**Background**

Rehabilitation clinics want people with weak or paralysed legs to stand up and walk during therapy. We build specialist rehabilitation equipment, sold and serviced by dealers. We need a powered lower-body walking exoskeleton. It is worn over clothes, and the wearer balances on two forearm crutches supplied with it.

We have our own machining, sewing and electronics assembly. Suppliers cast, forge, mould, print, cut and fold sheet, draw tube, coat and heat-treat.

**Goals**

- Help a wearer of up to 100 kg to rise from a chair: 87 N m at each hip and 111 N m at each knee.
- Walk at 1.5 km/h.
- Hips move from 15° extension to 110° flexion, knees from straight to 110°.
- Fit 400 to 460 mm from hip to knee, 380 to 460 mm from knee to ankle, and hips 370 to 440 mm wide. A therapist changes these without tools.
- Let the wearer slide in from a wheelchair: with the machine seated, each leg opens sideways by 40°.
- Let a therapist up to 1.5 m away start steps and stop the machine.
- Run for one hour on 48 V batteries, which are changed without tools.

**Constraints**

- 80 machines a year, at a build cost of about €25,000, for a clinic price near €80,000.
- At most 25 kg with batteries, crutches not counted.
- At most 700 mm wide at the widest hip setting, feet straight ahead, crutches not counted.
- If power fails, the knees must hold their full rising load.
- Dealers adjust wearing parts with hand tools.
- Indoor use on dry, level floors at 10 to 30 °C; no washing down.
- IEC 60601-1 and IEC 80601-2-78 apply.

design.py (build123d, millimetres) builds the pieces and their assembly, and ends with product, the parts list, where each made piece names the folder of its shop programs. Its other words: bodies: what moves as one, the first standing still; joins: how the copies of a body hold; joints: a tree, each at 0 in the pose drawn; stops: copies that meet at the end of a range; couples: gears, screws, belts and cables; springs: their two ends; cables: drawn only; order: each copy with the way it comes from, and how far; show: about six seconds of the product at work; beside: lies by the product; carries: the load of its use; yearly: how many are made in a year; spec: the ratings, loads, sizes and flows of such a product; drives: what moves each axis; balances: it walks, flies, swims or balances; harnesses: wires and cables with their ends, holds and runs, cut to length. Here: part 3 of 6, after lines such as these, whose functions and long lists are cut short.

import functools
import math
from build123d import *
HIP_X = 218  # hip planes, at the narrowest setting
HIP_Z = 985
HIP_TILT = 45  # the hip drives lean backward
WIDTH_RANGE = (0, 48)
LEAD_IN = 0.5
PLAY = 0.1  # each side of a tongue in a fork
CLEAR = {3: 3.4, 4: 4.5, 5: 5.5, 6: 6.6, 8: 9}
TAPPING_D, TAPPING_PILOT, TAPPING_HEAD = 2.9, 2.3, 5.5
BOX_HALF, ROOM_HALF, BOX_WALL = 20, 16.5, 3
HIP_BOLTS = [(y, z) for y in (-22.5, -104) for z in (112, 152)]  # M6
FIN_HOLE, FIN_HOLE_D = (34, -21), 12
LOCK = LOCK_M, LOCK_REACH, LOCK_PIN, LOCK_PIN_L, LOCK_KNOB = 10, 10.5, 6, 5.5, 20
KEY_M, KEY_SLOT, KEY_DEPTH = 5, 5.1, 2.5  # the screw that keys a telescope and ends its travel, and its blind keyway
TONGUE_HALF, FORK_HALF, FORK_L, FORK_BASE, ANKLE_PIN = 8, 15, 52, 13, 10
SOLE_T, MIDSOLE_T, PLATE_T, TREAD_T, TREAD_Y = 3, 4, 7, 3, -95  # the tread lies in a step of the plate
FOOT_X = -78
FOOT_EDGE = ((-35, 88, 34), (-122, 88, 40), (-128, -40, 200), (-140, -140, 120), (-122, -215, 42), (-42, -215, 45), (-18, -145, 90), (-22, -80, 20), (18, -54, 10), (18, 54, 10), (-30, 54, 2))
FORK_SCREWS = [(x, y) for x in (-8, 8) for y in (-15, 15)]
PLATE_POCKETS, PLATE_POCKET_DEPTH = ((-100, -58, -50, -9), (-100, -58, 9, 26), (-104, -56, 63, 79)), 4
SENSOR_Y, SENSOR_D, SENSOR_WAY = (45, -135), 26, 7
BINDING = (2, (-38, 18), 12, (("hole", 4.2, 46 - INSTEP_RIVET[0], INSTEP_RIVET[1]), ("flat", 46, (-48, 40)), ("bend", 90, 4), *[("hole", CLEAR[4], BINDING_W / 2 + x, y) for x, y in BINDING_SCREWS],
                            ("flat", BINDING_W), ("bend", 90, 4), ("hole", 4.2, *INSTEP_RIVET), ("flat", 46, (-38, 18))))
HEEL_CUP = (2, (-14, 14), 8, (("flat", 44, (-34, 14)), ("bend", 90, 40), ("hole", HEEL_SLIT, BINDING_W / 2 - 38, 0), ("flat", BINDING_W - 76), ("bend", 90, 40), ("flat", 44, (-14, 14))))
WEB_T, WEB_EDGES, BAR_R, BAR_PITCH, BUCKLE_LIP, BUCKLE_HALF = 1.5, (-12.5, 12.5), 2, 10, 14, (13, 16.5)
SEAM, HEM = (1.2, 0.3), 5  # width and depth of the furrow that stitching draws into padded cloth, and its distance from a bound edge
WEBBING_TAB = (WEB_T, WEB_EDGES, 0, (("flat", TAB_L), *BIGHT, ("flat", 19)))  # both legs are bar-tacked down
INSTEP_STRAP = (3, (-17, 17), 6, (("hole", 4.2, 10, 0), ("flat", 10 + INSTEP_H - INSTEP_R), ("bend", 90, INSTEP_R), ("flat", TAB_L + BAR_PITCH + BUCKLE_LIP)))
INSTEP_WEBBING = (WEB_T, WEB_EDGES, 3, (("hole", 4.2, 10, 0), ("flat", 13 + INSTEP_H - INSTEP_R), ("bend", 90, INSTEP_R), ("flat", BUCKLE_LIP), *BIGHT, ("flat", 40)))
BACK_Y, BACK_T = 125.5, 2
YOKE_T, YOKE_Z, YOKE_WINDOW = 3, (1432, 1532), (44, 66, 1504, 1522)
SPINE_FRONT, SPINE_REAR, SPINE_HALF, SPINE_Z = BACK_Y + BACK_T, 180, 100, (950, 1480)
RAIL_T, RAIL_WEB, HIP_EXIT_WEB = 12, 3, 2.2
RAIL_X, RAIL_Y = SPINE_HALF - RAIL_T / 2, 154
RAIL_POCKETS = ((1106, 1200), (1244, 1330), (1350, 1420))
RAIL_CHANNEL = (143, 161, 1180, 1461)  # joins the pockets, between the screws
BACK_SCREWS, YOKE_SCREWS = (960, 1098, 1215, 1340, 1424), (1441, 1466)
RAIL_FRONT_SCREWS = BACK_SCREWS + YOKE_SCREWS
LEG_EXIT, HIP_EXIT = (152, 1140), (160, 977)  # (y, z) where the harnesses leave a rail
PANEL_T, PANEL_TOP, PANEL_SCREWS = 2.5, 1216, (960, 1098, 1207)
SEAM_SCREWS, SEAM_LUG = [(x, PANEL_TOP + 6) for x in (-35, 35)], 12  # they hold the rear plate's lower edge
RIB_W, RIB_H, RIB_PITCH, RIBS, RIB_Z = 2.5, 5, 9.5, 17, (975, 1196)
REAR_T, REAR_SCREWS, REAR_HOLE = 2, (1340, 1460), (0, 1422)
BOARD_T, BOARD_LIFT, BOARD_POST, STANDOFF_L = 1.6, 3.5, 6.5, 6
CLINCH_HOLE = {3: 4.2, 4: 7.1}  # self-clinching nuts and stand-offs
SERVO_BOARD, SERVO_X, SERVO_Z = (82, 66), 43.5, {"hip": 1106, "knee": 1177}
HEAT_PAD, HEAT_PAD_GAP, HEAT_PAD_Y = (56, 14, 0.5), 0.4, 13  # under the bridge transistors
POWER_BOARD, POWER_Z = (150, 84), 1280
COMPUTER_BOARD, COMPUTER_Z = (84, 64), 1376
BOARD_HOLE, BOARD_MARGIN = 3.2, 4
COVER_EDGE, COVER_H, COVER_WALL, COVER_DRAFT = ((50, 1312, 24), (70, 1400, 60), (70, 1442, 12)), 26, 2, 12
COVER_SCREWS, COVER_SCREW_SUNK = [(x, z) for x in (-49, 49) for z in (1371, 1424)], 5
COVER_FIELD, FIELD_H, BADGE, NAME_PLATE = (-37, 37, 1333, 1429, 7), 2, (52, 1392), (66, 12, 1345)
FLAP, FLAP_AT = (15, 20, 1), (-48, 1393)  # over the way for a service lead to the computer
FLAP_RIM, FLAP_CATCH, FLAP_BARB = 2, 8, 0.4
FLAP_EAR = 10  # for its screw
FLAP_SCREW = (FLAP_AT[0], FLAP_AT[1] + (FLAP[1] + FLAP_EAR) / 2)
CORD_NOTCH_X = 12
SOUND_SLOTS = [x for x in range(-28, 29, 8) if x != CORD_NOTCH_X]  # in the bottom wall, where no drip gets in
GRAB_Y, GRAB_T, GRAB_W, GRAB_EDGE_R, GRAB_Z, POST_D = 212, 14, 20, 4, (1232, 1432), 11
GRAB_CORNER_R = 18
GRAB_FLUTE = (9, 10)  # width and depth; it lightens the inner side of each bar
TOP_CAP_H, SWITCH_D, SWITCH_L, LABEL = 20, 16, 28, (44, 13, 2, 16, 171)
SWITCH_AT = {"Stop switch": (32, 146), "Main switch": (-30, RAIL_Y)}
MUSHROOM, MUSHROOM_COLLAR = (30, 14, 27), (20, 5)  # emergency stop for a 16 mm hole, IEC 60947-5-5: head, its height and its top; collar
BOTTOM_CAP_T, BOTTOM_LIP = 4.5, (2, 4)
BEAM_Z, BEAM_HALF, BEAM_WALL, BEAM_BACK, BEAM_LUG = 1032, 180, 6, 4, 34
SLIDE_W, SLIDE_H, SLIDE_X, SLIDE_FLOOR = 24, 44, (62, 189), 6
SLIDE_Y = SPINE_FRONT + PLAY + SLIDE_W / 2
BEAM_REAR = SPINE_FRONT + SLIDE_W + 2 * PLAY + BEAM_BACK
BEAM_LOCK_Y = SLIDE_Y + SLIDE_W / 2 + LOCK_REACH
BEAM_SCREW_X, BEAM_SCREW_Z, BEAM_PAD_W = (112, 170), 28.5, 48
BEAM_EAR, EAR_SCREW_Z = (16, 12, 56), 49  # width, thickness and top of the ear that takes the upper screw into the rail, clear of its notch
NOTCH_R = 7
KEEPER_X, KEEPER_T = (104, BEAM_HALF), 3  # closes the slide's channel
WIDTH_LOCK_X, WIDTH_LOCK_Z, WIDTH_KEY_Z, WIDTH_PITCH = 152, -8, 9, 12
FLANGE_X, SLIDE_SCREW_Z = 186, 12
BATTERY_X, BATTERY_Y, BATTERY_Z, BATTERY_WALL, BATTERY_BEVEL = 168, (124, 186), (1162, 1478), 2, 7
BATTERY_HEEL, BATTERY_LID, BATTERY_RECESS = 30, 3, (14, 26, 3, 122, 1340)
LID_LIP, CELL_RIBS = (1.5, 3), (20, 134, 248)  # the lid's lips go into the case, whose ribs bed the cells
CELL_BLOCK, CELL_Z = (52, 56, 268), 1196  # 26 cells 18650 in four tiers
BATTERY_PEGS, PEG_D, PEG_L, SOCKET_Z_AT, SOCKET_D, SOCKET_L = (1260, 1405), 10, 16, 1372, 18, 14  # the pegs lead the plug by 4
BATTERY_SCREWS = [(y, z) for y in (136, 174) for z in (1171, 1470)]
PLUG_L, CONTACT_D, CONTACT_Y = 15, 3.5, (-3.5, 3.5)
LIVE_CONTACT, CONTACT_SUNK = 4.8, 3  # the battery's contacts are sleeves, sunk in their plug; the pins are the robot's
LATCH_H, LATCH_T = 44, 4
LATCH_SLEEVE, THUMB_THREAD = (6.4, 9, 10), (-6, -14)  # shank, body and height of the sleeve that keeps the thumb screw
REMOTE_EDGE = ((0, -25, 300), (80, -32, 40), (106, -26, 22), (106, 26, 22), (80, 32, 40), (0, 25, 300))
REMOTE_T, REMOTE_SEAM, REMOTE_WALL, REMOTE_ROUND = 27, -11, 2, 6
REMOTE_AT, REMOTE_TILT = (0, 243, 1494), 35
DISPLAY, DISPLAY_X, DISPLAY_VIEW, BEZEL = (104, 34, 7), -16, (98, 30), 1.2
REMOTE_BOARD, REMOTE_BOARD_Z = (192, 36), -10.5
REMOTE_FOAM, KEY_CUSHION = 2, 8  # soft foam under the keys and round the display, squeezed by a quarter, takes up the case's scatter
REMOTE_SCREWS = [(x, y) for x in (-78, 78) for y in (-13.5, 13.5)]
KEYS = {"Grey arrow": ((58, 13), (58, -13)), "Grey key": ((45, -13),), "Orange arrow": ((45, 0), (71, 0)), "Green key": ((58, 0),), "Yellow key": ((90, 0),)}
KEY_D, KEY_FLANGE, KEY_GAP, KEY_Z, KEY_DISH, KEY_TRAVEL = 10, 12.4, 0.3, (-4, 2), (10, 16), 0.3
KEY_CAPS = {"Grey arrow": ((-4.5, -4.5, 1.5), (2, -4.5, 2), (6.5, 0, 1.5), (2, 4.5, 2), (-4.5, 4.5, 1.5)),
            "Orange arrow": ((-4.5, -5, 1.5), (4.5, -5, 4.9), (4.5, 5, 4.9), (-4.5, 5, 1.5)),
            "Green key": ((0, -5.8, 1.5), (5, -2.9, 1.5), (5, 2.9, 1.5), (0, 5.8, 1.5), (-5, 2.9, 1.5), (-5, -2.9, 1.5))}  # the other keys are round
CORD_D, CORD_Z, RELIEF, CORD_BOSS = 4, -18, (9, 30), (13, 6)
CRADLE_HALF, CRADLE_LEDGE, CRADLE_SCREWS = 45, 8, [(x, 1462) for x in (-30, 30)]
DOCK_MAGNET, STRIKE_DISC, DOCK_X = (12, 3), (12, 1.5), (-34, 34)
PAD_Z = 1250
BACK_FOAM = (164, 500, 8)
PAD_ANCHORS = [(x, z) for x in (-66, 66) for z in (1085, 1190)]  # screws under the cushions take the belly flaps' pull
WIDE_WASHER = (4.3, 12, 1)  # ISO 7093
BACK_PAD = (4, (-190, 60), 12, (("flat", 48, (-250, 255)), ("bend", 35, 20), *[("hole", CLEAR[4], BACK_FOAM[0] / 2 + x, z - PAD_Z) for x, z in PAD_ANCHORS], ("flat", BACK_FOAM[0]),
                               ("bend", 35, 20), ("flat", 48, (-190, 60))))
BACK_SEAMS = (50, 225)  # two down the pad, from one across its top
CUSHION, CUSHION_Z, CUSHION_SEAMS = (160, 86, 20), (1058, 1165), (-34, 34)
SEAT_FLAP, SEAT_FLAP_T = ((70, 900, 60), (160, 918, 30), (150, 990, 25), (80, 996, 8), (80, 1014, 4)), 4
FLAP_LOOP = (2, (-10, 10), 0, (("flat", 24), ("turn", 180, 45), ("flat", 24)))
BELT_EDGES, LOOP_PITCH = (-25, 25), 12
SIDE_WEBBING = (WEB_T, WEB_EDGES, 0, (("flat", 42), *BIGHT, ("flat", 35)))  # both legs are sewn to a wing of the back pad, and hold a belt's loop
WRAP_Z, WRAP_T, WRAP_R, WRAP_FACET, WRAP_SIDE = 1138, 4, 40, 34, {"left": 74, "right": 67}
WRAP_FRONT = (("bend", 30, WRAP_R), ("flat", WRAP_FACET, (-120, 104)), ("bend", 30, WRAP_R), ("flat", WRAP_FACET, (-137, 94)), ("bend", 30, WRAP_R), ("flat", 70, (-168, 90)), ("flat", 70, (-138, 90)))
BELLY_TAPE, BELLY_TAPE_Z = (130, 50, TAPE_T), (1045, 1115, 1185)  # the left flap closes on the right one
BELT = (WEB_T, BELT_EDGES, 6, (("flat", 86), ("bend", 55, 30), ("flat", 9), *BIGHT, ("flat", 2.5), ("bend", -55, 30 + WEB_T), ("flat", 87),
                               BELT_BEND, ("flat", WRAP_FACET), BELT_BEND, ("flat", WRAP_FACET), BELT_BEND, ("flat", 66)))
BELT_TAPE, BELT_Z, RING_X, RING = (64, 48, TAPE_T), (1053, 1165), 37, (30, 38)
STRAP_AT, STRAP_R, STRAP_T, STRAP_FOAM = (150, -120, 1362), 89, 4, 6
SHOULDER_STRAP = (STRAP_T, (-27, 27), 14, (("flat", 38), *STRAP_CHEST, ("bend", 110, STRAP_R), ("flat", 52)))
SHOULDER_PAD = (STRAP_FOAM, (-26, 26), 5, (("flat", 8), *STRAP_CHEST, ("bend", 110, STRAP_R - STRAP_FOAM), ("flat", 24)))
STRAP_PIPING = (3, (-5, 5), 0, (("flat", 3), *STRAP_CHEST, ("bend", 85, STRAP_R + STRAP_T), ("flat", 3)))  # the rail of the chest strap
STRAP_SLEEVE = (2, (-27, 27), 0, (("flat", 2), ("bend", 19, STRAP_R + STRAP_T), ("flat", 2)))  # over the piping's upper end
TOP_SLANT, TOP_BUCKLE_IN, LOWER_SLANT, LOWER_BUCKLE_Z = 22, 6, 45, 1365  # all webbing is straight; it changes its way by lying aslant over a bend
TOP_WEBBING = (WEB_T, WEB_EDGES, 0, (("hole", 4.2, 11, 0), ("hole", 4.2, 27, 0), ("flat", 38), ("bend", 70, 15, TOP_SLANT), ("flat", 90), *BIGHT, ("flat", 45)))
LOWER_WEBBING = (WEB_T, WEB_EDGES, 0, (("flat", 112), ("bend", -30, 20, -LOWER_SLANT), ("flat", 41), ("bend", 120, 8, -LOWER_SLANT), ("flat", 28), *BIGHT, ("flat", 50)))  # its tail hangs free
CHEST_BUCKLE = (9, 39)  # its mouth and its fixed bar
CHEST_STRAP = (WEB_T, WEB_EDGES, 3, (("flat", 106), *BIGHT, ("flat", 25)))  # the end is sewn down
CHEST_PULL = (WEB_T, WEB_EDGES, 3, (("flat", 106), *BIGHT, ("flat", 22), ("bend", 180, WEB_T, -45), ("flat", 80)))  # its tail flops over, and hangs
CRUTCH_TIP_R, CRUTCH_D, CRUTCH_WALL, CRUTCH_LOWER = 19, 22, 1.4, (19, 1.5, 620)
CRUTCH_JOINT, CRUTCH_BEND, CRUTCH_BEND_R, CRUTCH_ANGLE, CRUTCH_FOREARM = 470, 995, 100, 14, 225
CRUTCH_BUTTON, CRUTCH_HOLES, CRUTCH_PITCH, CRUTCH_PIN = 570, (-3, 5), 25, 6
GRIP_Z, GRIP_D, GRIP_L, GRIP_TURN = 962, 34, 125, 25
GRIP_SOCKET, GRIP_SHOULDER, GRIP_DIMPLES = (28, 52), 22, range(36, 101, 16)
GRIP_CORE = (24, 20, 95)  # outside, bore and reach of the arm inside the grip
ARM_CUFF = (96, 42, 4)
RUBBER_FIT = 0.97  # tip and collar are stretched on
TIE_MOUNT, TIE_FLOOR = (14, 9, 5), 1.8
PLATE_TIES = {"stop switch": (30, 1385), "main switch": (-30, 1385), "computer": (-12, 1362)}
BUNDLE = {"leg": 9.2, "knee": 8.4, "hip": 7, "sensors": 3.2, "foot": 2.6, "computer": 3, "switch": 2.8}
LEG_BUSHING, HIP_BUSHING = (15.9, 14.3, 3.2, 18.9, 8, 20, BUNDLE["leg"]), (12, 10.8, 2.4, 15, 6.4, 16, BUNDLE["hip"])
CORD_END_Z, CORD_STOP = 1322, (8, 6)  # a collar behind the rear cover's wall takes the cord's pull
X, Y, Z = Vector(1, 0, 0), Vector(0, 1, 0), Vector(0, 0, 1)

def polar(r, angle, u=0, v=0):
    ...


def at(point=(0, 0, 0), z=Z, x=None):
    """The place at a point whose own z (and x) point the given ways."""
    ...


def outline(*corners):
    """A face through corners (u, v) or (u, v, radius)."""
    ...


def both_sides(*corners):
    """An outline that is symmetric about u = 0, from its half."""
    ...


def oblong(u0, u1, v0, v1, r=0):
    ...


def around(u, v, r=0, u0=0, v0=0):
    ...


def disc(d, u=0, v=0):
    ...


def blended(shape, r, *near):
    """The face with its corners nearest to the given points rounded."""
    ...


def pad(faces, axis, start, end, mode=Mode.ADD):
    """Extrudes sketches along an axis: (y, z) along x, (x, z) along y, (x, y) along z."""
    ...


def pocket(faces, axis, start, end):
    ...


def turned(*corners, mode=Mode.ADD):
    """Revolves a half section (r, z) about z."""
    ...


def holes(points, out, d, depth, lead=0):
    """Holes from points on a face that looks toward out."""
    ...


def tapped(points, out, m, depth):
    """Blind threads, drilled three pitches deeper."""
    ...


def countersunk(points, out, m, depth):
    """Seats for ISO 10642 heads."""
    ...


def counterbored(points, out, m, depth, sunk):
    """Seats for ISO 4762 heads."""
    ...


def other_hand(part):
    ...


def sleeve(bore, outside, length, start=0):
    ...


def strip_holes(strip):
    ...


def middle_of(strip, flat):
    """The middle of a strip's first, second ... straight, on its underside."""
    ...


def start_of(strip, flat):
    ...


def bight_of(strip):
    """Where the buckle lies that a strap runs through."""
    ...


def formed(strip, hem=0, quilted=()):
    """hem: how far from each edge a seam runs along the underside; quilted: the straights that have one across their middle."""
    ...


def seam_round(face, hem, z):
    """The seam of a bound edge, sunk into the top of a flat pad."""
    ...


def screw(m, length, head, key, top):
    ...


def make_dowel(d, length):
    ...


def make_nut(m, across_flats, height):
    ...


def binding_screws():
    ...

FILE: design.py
def make_foot_plate_left():
    with BuildPart() as piece:
        pad(outline(*FOOT_EDGE), "z", 0, PLATE_T)
        pocket(oblong(-200, 0, -300, TREAD_Y), "z", PLATE_T - TREAD_T, PLATE_T)
        pocket([oblong(*sides, 7) for sides in PLATE_POCKETS], "z", 0, PLATE_POCKET_DEPTH)
        countersunk([(*p, 0) for p in FORK_SCREWS], -Z, 5, PLATE_T)
        holes([(*p, 0) for p in binding_screws()], -Z, 4, PLATE_T)
    return piece.part


def make_foot_plate_right():
    return other_hand(make_foot_plate_left())


def make_sole():
    with BuildPart() as piece:
        pad(outline(*FOOT_EDGE), "z", 0, SOLE_T)
    return piece.part


def make_midsole():
    half = SENSOR_WAY / 2
    with BuildPart() as piece:
        pad(outline(*FOOT_EDGE), "z", 0, MIDSOLE_T)
        pocket([disc(SENSOR_D + 1, FOOT_X, y) for y in SENSOR_Y], "z", 0, MIDSOLE_T)
        ways = oblong(FOOT_X - half, FOOT_X + half, *sorted(SENSOR_Y)) + oblong(FOOT_X, FORK_L, -half, half)
        pocket(blended(ways, 14, *[(FOOT_X + half, s * half) for s in (-1, 1)]), "z", 0, MIDSOLE_T)
    return piece.part


def make_tread():
    with BuildPart() as piece:
        pad(outline(*FOOT_EDGE) & oblong(-200, 0, -300, TREAD_Y - 0.5), "z", 0, TREAD_T)
    return piece.part


def make_foot_sensor():
    return sleeve(0, SENSOR_D, MIDSOLE_T)


def make_binding():
    return formed(BINDING)


def make_heel_cup():
    return formed(HEEL_CUP)


def make_instep_strap():
    return formed(INSTEP_STRAP, HEM)


def make_instep_webbing():
    return formed(INSTEP_WEBBING)


def make_webbing_tab():
    return formed(WEBBING_TAB)


# A buckle lies on its strap's face, z = 0. The strap comes from -x and turns round the bar at x = 0.
def buckle_frame(start, end, bars, lip=True):
    inside, outside = BUCKLE_HALF
    for s in (-1, 1):
        pad(oblong(start, end, -WEB_T, 2 * BAR_R + WEB_T, 2.5), "y", s * inside, s * outside)
    pad([disc(2 * BAR_R, x, BAR_R) for x in bars] + [oblong(start + 1, start + 6, WEB_T + 0.2, 2 * BAR_R + 1, 0.5)] * lip, "y", -inside, inside)


def make_buckle():
    with BuildPart() as piece:
        buckle_frame(-BUCKLE_LIP, BAR_PITCH + 4, (0, BAR_PITCH))
    return piece.part


def make_chest_buckle_plug():
    (mouth, _), half = CHEST_BUCKLE, BUCKLE_HALF[1]
    with BuildPart() as piece:
        buckle_frame(-BUCKLE_LIP, mouth, (0,))
        pad(oblong(mouth - 4, mouth, -half, half), "z", -WEB_T, 2 * BAR_R + WEB_T)
        prong = [(0, 10.5), (0, 13.5), (6.2, 13.5), (6.2, half), (14, half - 1, 10), (21, 9), (12, 10.5)]
        pad([outline(*[(mouth + c[0], s * c[1], *c[2:]) for c in prong]) for s in (-1, 1)], "z", 0.1, 2 * BAR_R - 0.1)
    return piece.part


def make_chest_buckle_socket():
    (mouth, bar), half = CHEST_BUCKLE, BUCKLE_HALF[1]
    with BuildPart() as piece:
        buckle_frame(bar - 9, bar + 4, (bar,), lip=False)
        pad(oblong(mouth, bar - 5, -half, half), "z", -WEB_T, 2 * BAR_R + WEB_T)
        pocket(oblong(mouth, mouth + 22, -13.7, 13.7) + oblong(mouth + 6, mouth + 19, -half, half), "z", 0, 2 * BAR_R)
        pocket([disc(12, mouth + 12.5, s * (half + 2)) for s in (-1, 1)], "z", -WEB_T, 2 * BAR_R + WEB_T)
    return piece.part


# ---- Backpack frame
def board_holes(size, u=0, v=0):
    return [(u + a * (size[0] / 2 - BOARD_MARGIN), v + b * (size[1] / 2 - BOARD_MARGIN)) for a in (-1, 1) for b in (-1, 1)]


def on_rails(heights):
    return [(s * RAIL_X, z) for s in (-1, 1) for z in heights]


def at_depth(y, points):
    return [(x, y, z) for x, z in points]


def beam_screws(spots):
    return [(a * x, BEAM_Z + b * BEAM_SCREW_Z) for x in spots for a in (-1, 1) for b in (-1, 1)]


def strap_seat():
    return at(STRAP_AT, Y, Z)


def top_buckle_seat():
    """On the shoulder strap's end, as far along it as brings the webbing's own end onto the yoke."""
    seat, aslant = strap_seat() * start_of(SHOULDER_STRAP, -1) * Pos(0, -TOP_BUCKLE_IN, -WEB_T) * Rot(0, 180, 0), Rot(0, 0, TOP_SLANT)
    short = SPINE_FRONT + WEB_T - (seat * aslant * bight_of(TOP_WEBBING).inverse()).position.Y
    return seat * Pos(short / seat.x_axis.direction.Y, 0, 0) * aslant


def make_back_plate():
    with BuildPart() as piece:
        pad(oblong(-SPINE_HALF, SPINE_HALF, SPINE_Z[0], YOKE_Z[0] - 0.5, 3), "y", BACK_Y, SPINE_FRONT)
        holes(at_depth(BACK_Y, on_rails(BACK_SCREWS)), -Y, CLEAR[4], BACK_T)
        holes(at_depth(BACK_Y, PAD_ANCHORS), -Y, CLINCH_HOLE[4], BACK_T)
    return piece.part


def make_shoulder_yoke():
    (low, top), (near, far, *heights) = YOKE_Z, YOKE_WINDOW
    rivets = [(top_buckle_seat() * bight_of(TOP_WEBBING).inverse() * hole).position for hole in strip_holes(TOP_WEBBING)]
    with BuildPart() as piece:
        pad(both_sides((SPINE_HALF, low, 3), (SPINE_HALF, top, 20), (40, top, 10), (28, top - 18, 10)), "y", SPINE_FRONT - YOKE_T, SPINE_FRONT)
        pocket([oblong(s * near, s * far, *heights, 5) for s in (-1, 1)], "y", SPINE_FRONT - YOKE_T, SPINE_FRONT)
        holes(at_depth(SPINE_FRONT, on_rails(YOKE_SCREWS)), Y, CLEAR[4], YOKE_T)
        holes([(s * p.X, SPINE_FRONT, p.Z) for p in rivets for s in (-1, 1)], Y, 4.2, YOKE_T)
    return piece.part


def make_slide_keeper():
    with BuildPart() as piece:
        pad(oblong(*KEEPER_X, -BEAM_LUG - 2, BEAM_LUG + 2, 4), "y", -KEEPER_T, 0)
        holes([(x, 0, s * BEAM_SCREW_Z) for x in BEAM_SCREW_X for s in (-1, 1)], Y, CLEAR[5], KEEPER_T)
    return piece.part

def make_spine_rail_left():
    inner, (low, top) = SPINE_HALF - RAIL_T, SPINE_Z
    with BuildPart() as piece:
        pad(oblong(SPINE_FRONT, SPINE_REAR, low, top), "x", inner, SPINE_HALF)
        under, over, (_, ear, tip) = BEAM_Z - BEAM_LUG - PLAY, BEAM_Z + BEAM_LUG + NOTCH_R, BEAM_EAR
        notch = outline((0, under), (BEAM_REAR, under), (BEAM_REAR, over, NOTCH_R), (SPINE_FRONT + ear, over, 1), (SPINE_FRONT + ear, BEAM_Z + tip + 4, 4), (0, BEAM_Z + tip + 4))
        pocket(notch + disc(7, BEAM_REAR - 3.5, under), "x", inner, SPINE_HALF)
        pocket([oblong(SPINE_FRONT + 4, SPINE_REAR - 4, *span, 7) for span in RAIL_POCKETS], "x", inner, SPINE_HALF - RAIL_WEB)
        pocket(oblong(*RAIL_CHANNEL, 7), "x", inner, SPINE_HALF - RAIL_WEB)
        pocket(oblong(SPINE_FRONT + 4, SPINE_REAR - 4, HIP_EXIT[1] - 11, HIP_EXIT[1] + 11, 7), "x", inner, SPINE_HALF - HIP_EXIT_WEB)
        for spot, (hole, flats, *_) in ((LEG_EXIT, LEG_BUSHING), (HIP_EXIT, HIP_BUSHING)):
            pocket(disc(hole, *spot) & around(2 * hole, flats, 0, *spot), "x", inner, SPINE_HALF)
        holes([(inner, RAIL_Y, z) for z in BATTERY_PEGS], -X, PEG_D + 0.3, RAIL_T)
        holes([(inner, RAIL_Y, SOCKET_Z_AT)], -X, SOCKET_D + 0.2, RAIL_T)
        tapped([(RAIL_X, SPINE_FRONT, z) for z in RAIL_FRONT_SCREWS], -Y, 4, 9)
        tapped([(RAIL_X, SPINE_REAR, z) for z in PANEL_SCREWS + REAR_SCREWS], Y, 4, 9.5)
        tapped([(RAIL_X, SPINE_REAR, z) for z in GRAB_Z], Y, 5, 12)
        holes([(RAIL_X, SPINE_REAR, BEAM_Z - BEAM_SCREW_Z)], Y, 5, SPINE_REAR - BEAM_REAR)
        tapped([(RAIL_X, SPINE_FRONT + ear, BEAM_Z + EAR_SCREW_Z)], -Y, 5, 11.5)
        for z, out in ((low, -Z), (top, Z)):
            tapped([(RAIL_X, RAIL_Y, z)], out, 4, 9)
    return piece.part


def make_spine_rail_right():
    return other_hand(make_spine_rail_left())


def servo_spots():
    return [(s * SERVO_X, z) for s in (1, -1) for z in SERVO_Z.values()]


def make_ribbed_panel():
    back, seat = SPINE_REAR + PANEL_T, SPINE_REAR - BOARD_LIFT
    posts = [p for spot in servo_spots() for p in board_holes(SERVO_BOARD, *spot)]
    with BuildPart() as piece:
        pad(oblong(-SPINE_HALF, SPINE_HALF, SPINE_Z[0], PANEL_TOP, 3), "y", SPINE_REAR, back)
        pad([oblong(x - RIB_W / 2, x + RIB_W / 2, *RIB_Z, RIB_W / 2) for x in [(k - RIBS // 2) * RIB_PITCH for k in range(RIBS)]], "y", back, back + RIB_H)
        pad([disc(BOARD_POST, *p) for p in posts], "y", seat, SPINE_REAR)
        pad([around(*HEAT_PAD[:2], 2, x, z + HEAT_PAD_Y) for x, z in servo_spots()], "y", seat + HEAT_PAD_GAP, SPINE_REAR)
        pad([oblong(x - SEAM_LUG / 2, x + SEAM_LUG / 2, PANEL_TOP - 5, z + SEAM_LUG / 2, 3) for x, z in SEAM_SCREWS], "y", seat, SPINE_REAR)
        holes(at_depth(seat, posts + SEAM_SCREWS), -Y, 3, BOARD_LIFT + PANEL_T)
        holes(at_depth(back, on_rails(PANEL_SCREWS)), Y, CLEAR[4], PANEL_T)
    return piece.part


def clinched_spots():
    return [*board_holes(POWER_BOARD, 0, POWER_Z), *board_holes(COMPUTER_BOARD, 0, COMPUTER_Z), *COVER_SCREWS, *PLATE_TIES.values()]


def make_rear_plate():
    with BuildPart() as piece:
        pad(oblong(-SPINE_HALF, SPINE_HALF, PANEL_TOP + 0.5, SPINE_Z[1], 3), "y", SPINE_REAR, SPINE_REAR + REAR_T)
        for d, points in ((CLEAR[4], on_rails(REAR_SCREWS)), (CLEAR[5], on_rails(GRAB_Z)), (CLEAR[3], CRADLE_SCREWS + SEAM_SCREWS), (FIN_HOLE_D, [REAR_HOLE]), (CLINCH_HOLE[3], clinched_spots())):
            holes(at_depth(SPINE_REAR, points), -Y, d, REAR_T)
    return piece.part


def make_rear_cover():
    seat = SPINE_REAR + REAR_T
    face, plane = seat + COVER_H, Plane((0, seat, 0), x_dir=-X, z_dir=Y)
    with BuildPart() as piece:
        extrude(plane * both_sides(*COVER_EDGE), amount=COVER_H, taper=COVER_DRAFT)
        fillet(piece.edges().group_by(Axis.Y)[-1], 5)
        offset(amount=-COVER_WALL, openings=piece.faces().sort_by(Axis.Y)[0])
        extrude(plane.offset(COVER_H) * oblong(*COVER_FIELD), amount=FIELD_H, taper=45)
        pad([disc(BADGE[0], 0, BADGE[1]), around(*NAME_PLATE[:2], 3, 0, NAME_PLATE[2])], "y", face, face + FIELD_H + 1.2)
        width, height, thick = FLAP
        middle = FLAP_AT[0], FLAP_AT[1] + FLAP_EAR / 2
        pocket(around(width + 0.6, height + FLAP_EAR + 0.6, 2.3, *middle) + disc(6, FLAP_AT[0] + width / 2, FLAP_AT[1]), "y", face - thick, face)
        pad(around(width, height, 2, *FLAP_AT), "y", face - FLAP_CATCH, face - thick)
        pad(disc(7, *FLAP_SCREW), "y", face - FLAP_CATCH - 2, face - thick)
        holes(at_depth(face, [FLAP_SCREW]), Y, TAPPING_PILOT, FLAP_CATCH + 2)
        pocket(around(width - 2 * FLAP_RIM, height - 2 * FLAP_RIM, 0, *FLAP_AT), "y", face - FLAP_CATCH, face)
        pad([disc(10, *p) for p in COVER_SCREWS], "y", seat, face - 1)
        counterbored(at_depth(face, COVER_SCREWS), Y, 3, COVER_H, COVER_SCREW_SUNK)
        pocket(around(CORD_D, CORD_STOP[0] + CORD_D, CORD_D / 2, CORD_NOTCH_X, seat), "z", COVER_EDGE[0][1] - 1, COVER_EDGE[0][1] + 6)
        pocket([around(3, 12, 1.4, x, seat + 10) for x in SOUND_SLOTS], "z", COVER_EDGE[0][1], COVER_EDGE[0][1] + 9)
    return piece.part


def make_service_flap():
    width, height, thick = FLAP
    wall, catch = height / 2 - FLAP_RIM, -FLAP_CATCH - PLAY
    leg = [(wall - 1.2, -thick), (wall - 0.2, -thick), (wall - 0.2, catch), (wall + FLAP_BARB, catch - 0.4), (wall - 0.5, catch - 2.5), (wall - 1.2, catch - 2.5)]
    with BuildPart() as piece:
        pad(around(width, height + FLAP_EAR, 2, 0, -FLAP_EAR / 2), "z", -thick, 0)
        holes([(0, -(height + FLAP_EAR) / 2, 0)], Z, CLEAR[3], thick)
        pad([outline(*[(s * y, z) for y, z in leg]) for s in (-1, 1)], "x", -4, 4)
    return piece.part


def make_top_cap():
    low, top, back = SPINE_Z[1], SPINE_Z[1] + TOP_CAP_H, SPINE_REAR + REAR_T
    with BuildPart() as piece:
        pad(both_sides((SPINE_HALF, low), (SPINE_HALF, low + 9, 4), (66, low + 9, 6), (56, top, 6)), "y", SPINE_FRONT + 0.2, back)
        pocket(both_sides((84, low), (84, low + 6.5), (64, low + 6.5), (54, top - 2.5)), "y", SPINE_FRONT + 2.7, back - 2.5)
        counterbored([(s * RAIL_X, RAIL_Y, low + 9) for s in (-1, 1)], Z, 4, 9, 4.5)
        holes([(*p, top) for p in SWITCH_AT.values()], Z, SWITCH_D + 0.2, 3)
        pocket(around(*LABEL), "z", top - 0.5, top)
    return piece.part


def make_bottom_cap():
    seat, (wall, lip), gap = SPINE_Z[0], BOTTOM_LIP, 0.3
    rims = [oblong(RAIL_T - SPINE_HALF + g, SPINE_HALF - RAIL_T - g, SPINE_FRONT + g, SPINE_REAR - g, 3 - g) for g in (gap, gap + wall)]
    with BuildPart() as piece:
        pad(oblong(-SPINE_HALF, SPINE_HALF, BACK_Y, SPINE_REAR + PANEL_T, 3), "z", seat - BOTTOM_CAP_T, seat)
        fillet(piece.edges().group_by(Axis.Z)[0], 1.2)
        pad(rims[0], "z", seat, seat + lip)
        pocket(rims[1], "z", seat - wall, seat + lip)
        countersunk([(s * RAIL_X, RAIL_Y, seat - BOTTOM_CAP_T) for s in (-1, 1)], -Z, 4, BOTTOM_CAP_T)
    return piece.part


def switch_body():
    r = SWITCH_D / 2
    return [(0, -SWITCH_L), (r - 0.5, -SWITCH_L), (r - 0.5, -12), (r, -12), (r, 0)]


def make_stop_switch():
    (head, height, top), (collar, rise), stem = MUSHROOM, MUSHROOM_COLLAR, SWITCH_D / 2 - 1.5
    with BuildPart() as piece:
        turned(*switch_body(), (collar / 2, 0), (collar / 2, rise, 1.2), (stem, rise), (stem, top - height), (head / 2, top - height, 1.5), (head / 2, top, height / 2), (0, top))
    return piece.part


def make_switch():
    r = SWITCH_D / 2
    with BuildPart() as piece:
        turned(*switch_body(), (r + 3, 0), (r + 3, 3), (r - 1, 3), (r - 1, 7, 1.5), (0, 7))
    return piece.part


def make_switch_nut():
    return make_nut(SWITCH_D, 19, 3)


def make_grab_frame():
    (low, top), half, (flute, depth) = GRAB_Z, GRAB_W / 2, GRAB_FLUTE
    middle = both_sides((0, low + 10, 300), (RAIL_X + 13, low - 13, GRAB_CORNER_R), (RAIL_X - 16, (low + top) / 2 - 25, 150), (RAIL_X + 7, top + 7, GRAB_CORNER_R)).outer_wire()
    bars = Wire.combine([edge for edge in middle.edges() if edge.geom_type == GeomType.LINE or edge.radius > GRAB_CORNER_R + 1])
    with BuildPart() as piece:
        pad(Face(middle.offset_2d(half)) - Face(middle.offset_2d(-half)), "y", GRAB_Y, GRAB_Y + GRAB_T)
        fillet(piece.edges().filter_by(Plane.XZ), GRAB_EDGE_R)
        pocket([Face(bar.offset_2d(flute / 2)) for bar in bars], "y", GRAB_Y, GRAB_Y + depth)
        counterbored(at_depth(GRAB_Y + GRAB_T, on_rails(GRAB_Z)), Y, 5, GRAB_T, 6)
    return piece.part


def make_grab_post():
    return sleeve(CLEAR[5], POST_D, GRAB_Y - SPINE_REAR - REAR_T)


def make_pelvic_beam():
    edge, half = SLIDE_H / 2 + BEAM_WALL, SLIDE_H / 2 + PLAY
    lug, (width, ear, tip) = [(BEAM_HALF, BEAM_LUG, 3), (RAIL_X - 8, BEAM_LUG, 3), (RAIL_X - 16, edge, 8)], BEAM_EAR
    inner, outer = RAIL_X - width / 2, RAIL_X + width / 2
    upper = [lug[0], (outer + 20, BEAM_LUG, 8), (outer, tip, 4), (inner, tip, 4), (inner - 8, edge, 8)]
    with BuildPart() as piece:
        pad(both_sides(*[(x, BEAM_Z - z, r) for x, z, r in reversed(lug)], *[(x, BEAM_Z + z, r) for x, z, r in upper]), "y", SPINE_FRONT, BEAM_REAR)
        pocket(oblong(-BEAM_HALF, BEAM_HALF, BEAM_Z + BEAM_LUG, BEAM_Z + tip), "y", SPINE_FRONT + ear, BEAM_REAR)
        pad([around(BEAM_PAD_W, 2 * BEAM_LUG, 0, s * WIDTH_LOCK_X, BEAM_Z) for s in (-1, 1)], "y", BEAM_REAR, BEAM_LOCK_Y)
        pocket(around(3 * BEAM_HALF, 2 * half, 0, 0, BEAM_Z), "y", SPINE_FRONT, BEAM_REAR - BEAM_BACK)
        pocket([around(44, 30, 8, x, BEAM_Z) for x in (-52, 0, 52)], "y", SPINE_FRONT, BEAM_REAR)
        counterbored(at_depth(SPINE_FRONT, on_rails((BEAM_Z - BEAM_SCREW_Z, BEAM_Z + EAR_SCREW_Z))), -Y, 5, BEAM_REAR - SPINE_FRONT, 6)
        tapped(at_depth(SPINE_FRONT, beam_screws(BEAM_SCREW_X)), -Y, 5, 11)
        for d, z in ((LOCK_M, WIDTH_LOCK_Z), (KEY_M, WIDTH_KEY_Z)):
            holes([(s * WIDTH_LOCK_X, BEAM_LOCK_Y, BEAM_Z + z) for s in (-1, 1)], Y, d, LOCK_REACH + 0.5)
    return piece.part


def width_slide():
    (start, end), back, half = SLIDE_X, SLIDE_W / 2, KEY_SLOT / 2
    with BuildPart() as piece:
        pad(oblong(start, end, -SLIDE_H / 2, SLIDE_H / 2, 1), "y", -back, back)
        pocket(oblong(start + 6, end - 26, 5 - SLIDE_H / 2, SLIDE_H / 2 - 5, 7), "y", -back, back - SLIDE_FLOOR)
        holes([(WIDTH_LOCK_X - x, back, WIDTH_LOCK_Z) for x in range(0, WIDTH_RANGE[1] + 1, WIDTH_PITCH)], Y, LOCK_PIN + 0.1, SLIDE_FLOOR)
        pocket(oblong(WIDTH_LOCK_X - WIDTH_RANGE[1] - half, WIDTH_LOCK_X + half, WIDTH_KEY_Z - half, WIDTH_KEY_Z + half, half), "y", 0, back)
        tapped([(end, 0, s * SLIDE_SCREW_Z) for s in (-1, 1)], X, 8, 18)
    return piece.part


def make_width_slide_left():
    return width_slide()


def make_width_slide_right():
    return other_hand(width_slide())


def hip_frame(s):
    return Pos(s * HIP_X, 0, HIP_Z) * Rot(-HIP_TILT, 0, 0) * Rot(0, 0, 180)


def hip_bolts():
    return [tuple((hip_frame(1) * Pos(0, *p)).position)[1:] for p in HIP_BOLTS]


def make_hip_bracket_left():
    face, (a, b, c, d) = HIP_X - BOX_HALF, hip_bolts()
    with BuildPart() as piece:
        pad(Face(outline(a, b, d, c).outer_wire().offset_2d(8)), "x", FLANGE_X, face)
        pocket(around(SLIDE_W + PLAY, 200, 0, SLIDE_Y, BEAM_Z), "x", FLANGE_X, SLIDE_X[1])
        counterbored([(FLANGE_X, *p) for p in hip_bolts()], -X, 6, face - FLANGE_X, 5)
        countersunk([(face, SLIDE_Y, BEAM_Z + s * SLIDE_SCREW_Z) for s in (-1, 1)], X, 8, face - SLIDE_X[1])
    return piece.part


def make_hip_bracket_right():
    return other_hand(make_hip_bracket_left())


# ---- Boards
def bare_board(size, spots, corner=2):
    with BuildPart() as piece:
        pad(around(*size, corner), "z", 0, BOARD_T)
        holes([(*p, BOARD_T) for p in spots], Z, BOARD_HOLE, BOARD_T)
    return piece.part


def make_servo_board():
    return bare_board(SERVO_BOARD, board_holes(SERVO_BOARD))


def make_power_board():
    return bare_board(POWER_BOARD, board_holes(POWER_BOARD))


def make_computer_board():
    return bare_board(COMPUTER_BOARD, board_holes(COMPUTER_BOARD))


def make_controller_board():
    return bare_board(REMOTE_BOARD, REMOTE_SCREWS, 8)


def make_thermal_pad():
    with BuildPart() as piece:
        pad(around(*HEAT_PAD[:2], 2), "z", 0, HEAT_PAD[2])
    return piece.part


def make_standoff():
    return sleeve(3, CLINCH_HOLE[3], STANDOFF_L)


def make_pad_standoff():
    return sleeve(4, CLINCH_HOLE[4], BACK_T + BACK_FOAM[2])


def make_clinch_nut():
    with BuildPart() as piece:
        turned((1.5, -0.9), (CLINCH_HOLE[3] / 2, -0.9), (CLINCH_HOLE[3] / 2, 0), (3.15, 0), (3.15, 1.5), (1.5, 1.5))
    return piece.part


def make_wide_washer():
    return sleeve(*WIDE_WASHER)


# ---- Batteries
def battery_side(inset=0):
    (low, top), x = BATTERY_Z, BATTERY_X - inset
    return outline((SPINE_HALF, low + inset), (x, low + inset, BATTERY_HEEL - inset), (x, top - inset, 10 - inset), (SPINE_HALF, top - inset))


def battery_body(inset):
    front, back = BATTERY_Y
    with BuildPart() as piece:
        pad(battery_side(inset), "y", front + inset, back - inset)
        chamfer([e for e in piece.edges().filter_by(Plane.XZ) if e.center().X > SPINE_HALF + 1], BATTERY_BEVEL - 0.6 * inset)
    return piece.part


def make_battery_case_left():
    seam, (depth, _, height) = SPINE_HALF + BATTERY_LID, CELL_BLOCK
    ribs = [oblong(seam + depth, BATTERY_X, CELL_Z + z - 1, CELL_Z + z + 1) for z in CELL_RIBS]
    shelves = [oblong(seam + 16, BATTERY_X, z, z + BATTERY_WALL) for z in (CELL_Z - BATTERY_WALL, CELL_Z + height + 0.5)]
    with BuildPart() as room:
        add(battery_body(BATTERY_WALL))
        pocket(ribs + shelves, "y", *BATTERY_Y)
    with BuildPart() as piece:
        add(battery_body(0))
        add(room.part, mode=Mode.SUBTRACT)
        pad([around(8, 12, 2, y, z + (-2 if z < CELL_Z else 1)) for y, z in BATTERY_SCREWS], "x", seam, seam + 14)
        holes([(seam, *p) for p in BATTERY_SCREWS], -X, TAPPING_PILOT, 11)
        pocket(around(*BATTERY_RECESS), "y", BATTERY_Y[1] - 0.7, BATTERY_Y[1])
        split(bisect_by=Plane.YZ.offset(seam))
    return piece.part


def make_battery_case_right():
    return other_hand(make_battery_case_left())


def make_battery_lid_left():
    seam, seat, (front, back), (low, top) = SPINE_HALF + BATTERY_LID, SPINE_REAR + REAR_T, BATTERY_Y, BATTERY_Z
    gap = BATTERY_WALL + 0.3
    with BuildPart() as piece:
        add(battery_body(0))
        split(bisect_by=Plane.YZ.offset(seam), keep=Keep.BOTTOM)
        pad([disc(PEG_D, RAIL_Y, z) for z in BATTERY_PEGS], "x", SPINE_HALF - PEG_L, SPINE_HALF)
        chamfer(piece.edges().group_by(Axis.X)[0], 1.5)
        pad([oblong(y, y + LID_LIP[0], low + 16, top - 16) for y in (front + gap, back - gap - LID_LIP[0])], "x", seam, seam + LID_LIP[1])
        pad(oblong(RAIL_X - 8, seam, REAR_SCREWS[0] - LATCH_H / 2, REAR_SCREWS[0] + LATCH_H / 2, 1), "y", seat, seat + LATCH_T)
        holes([(RAIL_X, seat, REAR_SCREWS[0])], -Y, LATCH_SLEEVE[0] + 0.2, LATCH_T)
        holes([(SPINE_HALF, RAIL_Y, SOCKET_Z_AT)], -X, SOCKET_D - 3.5, BATTERY_LID)
        holes([(SPINE_HALF, *p) for p in BATTERY_SCREWS], -X, 3.2, BATTERY_LID, 1.2)
    return piece.part


def make_battery_lid_right():
    return other_hand(make_battery_lid_left())


def make_lid_screw():
    return screw(TAPPING_D, 9.5, [(TAPPING_D / 2, -1.35), (2.8, 0)], 2, 0)


def make_cell_block():
    depth, width, height = CELL_BLOCK
    with BuildPart() as piece:
        pad(oblong(0, depth, -width / 2, width / 2, 12), "z", CELL_Z, CELL_Z + height)
    return piece.part


def contact_holes(d):
    return [disc(d, 0, y) for y in CONTACT_Y]


def make_battery_plug():
    with BuildPart() as piece:
        pad(disc(SOCKET_D - 4.2), "z", 0, PLUG_L)
        chamfer(piece.edges().group_by(Axis.Z)[-1], LEAD_IN)
        pocket(contact_holes(CONTACT_D + 0.3), "z", 0, PLUG_L)
        pocket(contact_holes(LIVE_CONTACT), "z", 0, PLUG_L - CONTACT_SUNK)
    return piece.part


def make_battery_contact():
    return sleeve(CONTACT_D, LIVE_CONTACT, PLUG_L - CONTACT_SUNK)


def make_battery_pin():
    return make_dowel(CONTACT_D, SOCKET_L)


def make_battery_socket():
    r, floor = SOCKET_D / 2, PLUG_L - BATTERY_LID - RAIL_WEB
    with BuildPart() as piece:
        turned((r - 2, -RAIL_WEB), (r, -RAIL_WEB), (r, 0), (r + 3, 0), (r + 3, 2), (r, 2), (r, SOCKET_L), (0, SOCKET_L), (0, floor), (r - 2, floor))
        pocket(contact_holes(CONTACT_D), "z", floor, SOCKET_L - 1)
    return piece.part


def make_thumb_screw():
    (_, body, height), (start, tip) = LATCH_SLEEVE, THUMB_THREAD
    with BuildPart() as piece:
        turned((0, tip), (2, tip), (2, start), (1.5, start), (1.5, height), (body / 2 + PLAY, height), (body / 2 + PLAY, 3), (8, 3), (8, height + 2, 1), (0, height + 2))
    return piece.part


def make_thumb_screw_sleeve():
    shank, body, height = LATCH_SLEEVE
    with BuildPart() as piece:
        turned((2.2, -LATCH_T), (shank / 2, -LATCH_T), (shank / 2, 0), (body / 2, 0), (body / 2, height), (1.6, height), (1.6, height - 2), (2.2, height - 2))
    return piece.part


# ---- Hand controller
def remote_shell(keep):
    with BuildPart() as piece:
        pad(both_sides(*REMOTE_EDGE), "z", -REMOTE_T, 0)
        fillet(piece.edges().filter_by(Plane.XY), REMOTE_ROUND)
        split(bisect_by=Plane.XY.offset(REMOTE_SEAM), keep=keep)
        offset(amount=-REMOTE_WALL, openings=piece.faces().sort_by(Axis.Z)[0 if keep == Keep.TOP else -1])
    return piece.part


def key_places():
    """Each key with its place; the arrows point away from the green key."""
    u, v = KEYS["Green key"][0]
    return [(name, Pos(x, y) * Rot(0, 0, math.degrees(math.atan2(y - v, x - u)) * name.endswith("arrow"))) for name, spots in KEYS.items() for x, y in spots]


def make_controller_front():
    with BuildPart() as piece:
        add(remote_shell(Keep.TOP))
        pad([disc(7, *p) for p in REMOTE_SCREWS], "z", REMOTE_BOARD_Z, -1)
        holes([(*p, REMOTE_BOARD_Z) for p in REMOTE_SCREWS], -Z, TAPPING_PILOT, 7)
        with BuildSketch(Pos(*KEYS["Yellow key"][0], -1)):
            Ellipse(*KEY_DISH)
            Ellipse(*[r - 2 for r in KEY_DISH], mode=Mode.SUBTRACT)
        extrude(amount=2.5)
        windows = {name: Face(outline(*cap).outer_wire().offset_2d(KEY_GAP)) for name, cap in KEY_CAPS.items()}
        pocket([around(*DISPLAY_VIEW, 3, DISPLAY_X), *[place * windows.get(name, disc(KEY_D + 2 * KEY_GAP)) for name, place in key_places()]], "z", -3, 0)
        extrude(around(*[side + 2 * BEZEL for side in DISPLAY_VIEW], 3 + BEZEL, DISPLAY_X), amount=-BEZEL, taper=45, mode=Mode.SUBTRACT)
    return piece.part


def make_controller_back():
    seat, end = REMOTE_BOARD_Z - BOARD_T, -REMOTE_EDGE[2][0]
    with BuildPart() as piece:
        add(remote_shell(Keep.BOTTOM))
        pad([disc(9, *p) for p in REMOTE_SCREWS], "z", 1 - REMOTE_T, seat)
        counterbored([(*p, -REMOTE_T) for p in REMOTE_SCREWS], -Z, 3, REMOTE_T, REMOTE_T + seat - 2)
        pad(disc(CORD_BOSS[0], 0, CORD_Z), "x", end - CORD_BOSS[1], end + REMOTE_WALL)
        holes([(end - CORD_BOSS[1], 0, CORD_Z)], -X, RELIEF[0] + 0.3, CORD_BOSS[1])
        holes([(end, 0, CORD_Z)], -X, RELIEF[0] - 2, 5)
        d, thick = STRIKE_DISC
        pad([disc(d + 2 * REMOTE_WALL, x) for x in DOCK_X], "z", 1 - REMOTE_T, thick + REMOTE_WALL - REMOTE_T)
        holes([(x, 0, -REMOTE_T) for x in DOCK_X], -Z, d + 0.3, thick)
    return piece.part


def make_key():
    (low, top), r = KEY_Z, KEY_D / 2
    with BuildPart() as piece:
        turned((0, low), (KEY_FLANGE / 2, low), (KEY_FLANGE / 2, -REMOTE_WALL), (r, -REMOTE_WALL), (r, top, 1.5), (0, top))
    return piece.part


def make_shaped_key(name):
    low, top = KEY_Z
    with BuildPart() as piece:
        pad(disc(KEY_FLANGE), "z", low, -REMOTE_WALL)
        pad(outline(*KEY_CAPS[name]), "z", -REMOTE_WALL, top)
        fillet(piece.edges().group_by(Axis.Z)[-1], 1)
        pad(outline(*[(*polar(2.8, a), 0.5) for a in (0, 120, 240)]) if name.endswith("arrow") else disc(3), "z", top, top + 0.5)  # a pip to feel it by
    return piece.part


def make_key_cushion():
    return sleeve(0, KEY_CUSHION, REMOTE_FOAM)


def make_display_gasket():
    with BuildPart() as piece:
        pad(around(DISPLAY[0] + 2, DISPLAY[1] + 3, 3) - around(*DISPLAY_VIEW, 3), "z", 0, REMOTE_FOAM)
    return piece.part


def make_strike_disc():
    return sleeve(0, *STRIKE_DISC)


def make_dock_magnet():
    return sleeve(0, *DOCK_MAGNET)


def make_key_switch():
    with BuildPart() as piece:
        pad(around(6, 6), "z", 0, 3.5)
        pocket(disc(3.6), "z", 1 - KEY_TRAVEL, 3.5)
    return piece.part


def make_switch_stem():
    return sleeve(0, 3.5, 4, 1)


def make_display():
    with BuildPart() as piece:
        pad(around(*DISPLAY[:2]), "z", 0, DISPLAY[2])
    return piece.part


def make_strain_relief():
    (d, length), bore = RELIEF, CORD_D / 2
    ribs = [(d / 2 - k * 0.25 - dip, 6 + 4 * k + z) for k in range(5) for dip, z in ((0, 0), (0.8, 0), (0.8, 1.5), (0, 1.5))]
    with BuildPart() as piece:
        turned((bore, -4), (d / 2 - 1, -4), (d / 2 - 1, 0), (d / 2, 0), *ribs, (bore + 1, length), (bore, length))
    return piece.part


def remote_seat():
    return at(REMOTE_AT, (0, *polar(1, REMOTE_TILT)), -X)


def make_controller_cradle():
    seat, low = SPINE_REAR + REAR_T, -30
    bed = [(20, -REMOTE_T), (low, -REMOTE_T), (low, CRADLE_LEDGE - REMOTE_T), (low - 3, CRADLE_LEDGE - REMOTE_T), (low - 3, -REMOTE_T - 3)]
    side = [tuple((remote_seat() * Pos(0, *p)).position)[1:] for p in bed]
    with BuildPart() as piece:
        pad(outline(*side, (seat, side[-1][1]), (seat, SPINE_Z[1] + 8)), "x", -CRADLE_HALF, CRADLE_HALF)
        pocket(oblong(-22, 22, side[-1][1] + 3, SPINE_Z[1] - 4, 4), "y", seat, seat + 32)
        holes(at_depth(seat, CRADLE_SCREWS), -Y, TAPPING_PILOT, 10)
        holes([(remote_seat() * Pos(x, 0, -REMOTE_T)).position for x in DOCK_X], remote_seat().z_axis.direction, DOCK_MAGNET[0] + 0.3, DOCK_MAGNET[1])
    return piece.part


# ---- Pads and straps
def make_back_pad():
    (width, depth), (x, top) = SEAM, BACK_SEAMS
    seams = around(BACK_FOAM[0] - 2 * HEM, width, 0, 0, top) + [oblong(s * x - width / 2, s * x + width / 2, HEM - BACK_FOAM[1] / 2, top) for s in (-1, 1)]
    with BuildPart() as piece:
        add(formed(BACK_PAD))
        add(middle_of(BACK_PAD, 1) * Pos(0, 0, BACK_PAD[0] - depth) * Solid.extrude(seams.face(), Z * depth), mode=Mode.SUBTRACT)
    return piece.part


def back_pad_seat():
    return at((0, BACK_Y - BACK_FOAM[2], PAD_Z), -Y, X) * middle_of(BACK_PAD, 1).inverse()


def patch(length, width, thick, corner):
    with BuildPart() as piece:
        pad(around(length, width, corner), "z", 0, thick)
    return piece.part


def make_back_foam():
    with BuildPart() as piece:
        add(patch(*BACK_FOAM, 6))
        holes([(x, z - PAD_Z, 0) for x, z in PAD_ANCHORS], -Z, CLINCH_HOLE[4] + 0.9, BACK_FOAM[2])
    return piece.part


def make_cushion():
    (_, height, thick), (width, depth) = CUSHION, SEAM
    with BuildPart() as piece:
        add(patch(*CUSHION, 18))
        pocket([around(width, height, 0, x) for x in CUSHION_SEAMS], "z", thick - depth, thick)
    return piece.part


def make_belt():
    return formed(BELT)


def make_belt_hook_tape():
    return patch(*BELT_TAPE, 5)


def make_belt_loop():
    wire, inside = 2 * BAR_R, BELT_EDGES[1] + 1
    with BuildPart() as piece:
        pad([disc(wire, x, BAR_R) for x in (0, LOOP_PITCH)], "y", -inside, inside)
        for s in (-1, 1):
            pad(oblong(-BAR_R - 0.5, LOOP_PITCH + BAR_R + 0.5, -0.5, wire + 0.5, BAR_R), "y", s * inside, s * (inside + wire))
            pad(around(wire + 0.6, wire + 0.6, 1, 0, BAR_R), "y", s * (WEB_EDGES[1] + 1), s * inside)
    return piece.part


def make_seat_flap():
    with BuildPart() as piece:
        pad(both_sides(*SEAT_FLAP), "z", 0, SEAT_FLAP_T)
        seam_round(both_sides(*SEAT_FLAP), HEM - 2, SEAT_FLAP_T)
    return piece.part


def make_flap_loop():
    return formed(FLAP_LOOP)


def make_side_webbing():
    return formed(SIDE_WEBBING)


def for_side(strip, side):
    """A strip as it is cut for the left, or its mirror image."""
    if side == "left":
        return strip
    thick, (low, high), corner, steps = strip
    flipped = {"flat": lambda length, edges=None: (length, (-edges[1], -edges[0])) if edges else (length,), "turn": lambda a, r: (-a, r),
               "bend": lambda a, r, aslant=0: (a, r, -aslant) if aslant else (a, r), "hole": lambda d, u, v: (d, u, -v)}
    return thick, (-high, -low), corner, [(step[0], *flipped[step[0]](*step[1:])) for step in steps]


def belly_flap(side):
    return for_side((WRAP_T, (-110, 120), 16, (("flat", WRAP_SIDE[side]), *WRAP_FRONT)), side)


def make_belly_flap_left():
    return formed(belly_flap("left"), 2 * HEM, range(4))


def make_belly_flap_right():
    return formed(belly_flap("right"), 2 * HEM, range(4))


def make_shoulder_strap_left():
    return formed(SHOULDER_STRAP, HEM)


def make_shoulder_strap_right():
    return formed(for_side(SHOULDER_STRAP, "right"), HEM)


def make_shoulder_pad_left():
    return formed(SHOULDER_PAD)


def make_shoulder_pad_right():
    return formed(for_side(SHOULDER_PAD, "right"))


def make_strap_piping_left():
    return formed(STRAP_PIPING)


def make_strap_piping_right():
    return formed(for_side(STRAP_PIPING, "right"))


def make_top_webbing_left():
    return formed(TOP_WEBBING)


def make_top_webbing_right():
    return formed(for_side(TOP_WEBBING, "right"))


def make_lower_webbing_left():
    return formed(LOWER_WEBBING)


def make_lower_webbing_right():
    return formed(for_side(LOWER_WEBBING, "right"))


def make_strap_sleeve():
    return formed(STRAP_SLEEVE)


def make_belly_tape():
    return patch(*BELLY_TAPE, 3)


def make_chest_strap():
    return formed(CHEST_STRAP)


def make_chest_pull_strap():
    return formed(CHEST_PULL)


def make_pull_ring():
    """Its straight bar lies along y."""
    (width, height), wire = RING, 2 * BAR_R
    rings = [outline((g - BAR_R, g - height / 2, 6 - g), (width - BAR_R - g, g - height / 2, height / 2 - g), (width - BAR_R - g, height / 2 - g, height / 2 - g), (g - BAR_R, height / 2 - g, 6 - g)) for g in (0, wire)]
    with BuildPart() as piece:
        pad(rings[0] - rings[1], "z", 0, wire)
        fillet(piece.edges().filter_by(Plane.XY), BAR_R - 0.1)
    return piece.part


# ---- Crutch
def crutch_top():
    """The upper end of the bent tube."""
    return Pos(0, CRUTCH_BEND_R, CRUTCH_BEND) * Rot(-CRUTCH_ANGLE, 0, 0) * Pos(0, -CRUTCH_BEND_R, CRUTCH_FOREARM)

def make_crutch_tube():
    top, ring = crutch_top(), disc(CRUTCH_D) - disc(CRUTCH_D - 2 * CRUTCH_WALL)
    with BuildPart() as piece:
        pad(ring, "z", CRUTCH_JOINT, CRUTCH_BEND)
        revolve(Pos(0, 0, CRUTCH_BEND) * ring.face(), Axis((0, CRUTCH_BEND_R, CRUTCH_BEND), -X), CRUTCH_ANGLE)
        extrude(top * ring.face(), amount=CRUTCH_FOREARM, dir=-top.z_axis.direction)
        holes([(CRUTCH_D, 0, CRUTCH_BUTTON + k * CRUTCH_PITCH) for k in range(*CRUTCH_HOLES)], X, CRUTCH_PIN + 0.1, 2 * CRUTCH_D)
        holes([(CRUTCH_D, 0, GRIP_Z), (top * Pos(CRUTCH_D, 0, -15)).position], X, 4.2, 2 * CRUTCH_D)
    return piece.part


def make_crutch_leg():
    d, wall, length = CRUTCH_LOWER
    with BuildPart() as piece:
        pad(disc(d) - disc(d - 2 * wall), "z", 0, length)
        holes([(d / 2, 0, CRUTCH_BUTTON)], X, CRUTCH_PIN + 0.1, d)
    return piece.part


def make_crutch_clip():
    r = CRUTCH_D / 2
    with BuildPart() as piece:
        pad((disc(CRUTCH_D + 3) - disc(CRUTCH_D)) & oblong(-r / 3, 2 * r, -2 * r, 2 * r), "z", -7, 7)
        pocket(disc(CRUTCH_PIN), "x", 0, 2 * r)
    return piece.part


def make_crutch_pin():
    return sleeve(0, CRUTCH_PIN, CRUTCH_D + 2, -CRUTCH_D / 2)


def make_crutch_tip():
    r, bore = CRUTCH_TIP_R, RUBBER_FIT * CRUTCH_LOWER[0] / 2
    with BuildPart() as piece:
        turned((0, -r), (r, -r, r), (r, 4), (bore + 4, 20, 20), (bore + 3, 38), (bore, 38), (bore, 0), (0, 0))
    return piece.part


def make_crutch_collar():
    low, high = RUBBER_FIT * CRUTCH_LOWER[0] / 2, RUBBER_FIT * CRUTCH_D / 2
    with BuildPart() as piece:
        turned((low, -12), (low + 2.5, -12), (high + 3.5, -4, 4), (high + 3.5, 14, 1.5), (high, 14), (high, 0), (low, 0))
    return piece.part


def make_grip_core():
    (d, height), (arm, bore, reach) = GRIP_SOCKET, GRIP_CORE
    with BuildPart() as piece:
        pad(disc(d), "z", -height / 2, height / 2)
        pad(around(d, d), "y", -d / 2 - 1, 0)
        pad(disc(d - 1), "y", -GRIP_SHOULDER, 0)
        pad(disc(arm), "y", -reach, 0)
        holes([(0, 0, height / 2)], Z, CRUTCH_D + 0.2, height)
        holes([(0, -reach, 0)], -Y, bore, reach - GRIP_SHOULDER - 6)
        holes([(d / 2, 0, 0)], X, 4.2, d)
    return piece.part


def make_crutch_grip():
    r, (arm, bore, reach) = GRIP_D / 2, GRIP_CORE
    with BuildPart() as piece:
        revolve(outline((0, -GRIP_SHOULDER), (r - 2.5, -GRIP_SHOULDER, 1), (r, -GRIP_L / 2, 200), (r - 2, 18 - GRIP_L, 5), (r + 3, 10 - GRIP_L, 3), (r + 3, -GRIP_L, 5), (0, -GRIP_L)), Axis.Y)
        holes([(0, -GRIP_SHOULDER, 0)], Y, arm + 0.3, reach - GRIP_SHOULDER + 1)
        holes([(0, -GRIP_L, 0)], -Y, bore, GRIP_L - reach)
        for s in (-1, 1):
            pocket([around(9, 8, 2, -y) for y in GRIP_DIMPLES], "x", s * (r - 3), s * r)
    return piece.part


def make_crutch_cuff():
    d, height, wall = ARM_CUFF
    middle = -d / 2 - CRUTCH_D / 2 - wall
    with BuildPart() as piece:
        pad(disc(d + 2 * wall, 0, middle) - disc(d, 0, middle) - around(16, d, 0, 0, middle - d / 2), "z", 6 - height, 6)
        pad(disc(CRUTCH_D + 10), "z", 6 - height, 6)
        pad(disc(CRUTCH_D, 0, -15), "x", -CRUTCH_D / 2 - 5.5, CRUTCH_D / 2 + 5.5)
        pocket(disc(CRUTCH_D + 0.3), "z", -height, 0)
        holes([(CRUTCH_D, 0, -15)], X, 4.2, 2 * CRUTCH_D)
        for s in (-1, 1):
            pocket(disc(9, 0, -15), "x", s * (CRUTCH_D / 2 + 3), s * CRUTCH_D)
    return piece.part


# ---- What holds the wiring
def make_tie_mount():
    length, width, height = TIE_MOUNT
    with BuildPart() as piece:
        pad(around(length, width, 1.5), "z", 0, height)
        pocket([around(2.6, 1.5, 0, x, 2.6) for x in (-4.7, 4.7)], "y", -width, width)
        counterbored([(0, 0, height)], Z, 3, height, height - TIE_FLOOR)
    return piece.part


def make_plate_grommet():
    r, bore, wall = FIN_HOLE_D / 2, BUNDLE["computer"], REAR_T
    with BuildPart() as piece:
        turned((bore / 2, -2), (r - 0.3, -2), (r + 0.6, 0), (r, 0), (r, wall), (r + 2.5, wall), (r + 2.5, wall + 2, 1.5), (bore / 2, wall + 2))
    return piece.part


def make_bushing(hole, flats, panel, head, height, length, cord):
    r, tail, barb = hole / 2, height - length, -panel - PLAY
    with BuildPart() as piece:
        turned((cord / 2, tail), (r - 0.9, tail), (r + 0.5, barb), (r - PLAY, barb), (r - PLAY, 0), (head / 2, 0), (head / 2, height, 0.8), (cord / 2, height))
        for width, start, end in ((flats - 2 * PLAY, tail, 0), (flats + 2.4, 0, height)):
            pocket(around(2 * head, 2 * head) - around(3 * head, width), "z", start, end)
        pocket(around(2 * head, 0.3), "z", tail, 0)
    return piece.part


def cord_ends():
    return remote_seat() * at((4 - REMOTE_EDGE[2][0], 0, CORD_Z), X), at((CORD_NOTCH_X, SPINE_REAR + REAR_T + CORD_STOP[0] / 2, CORD_END_Z))


def make_cord_stop():
    return sleeve(CORD_D, *CORD_STOP, -CORD_STOP[1])
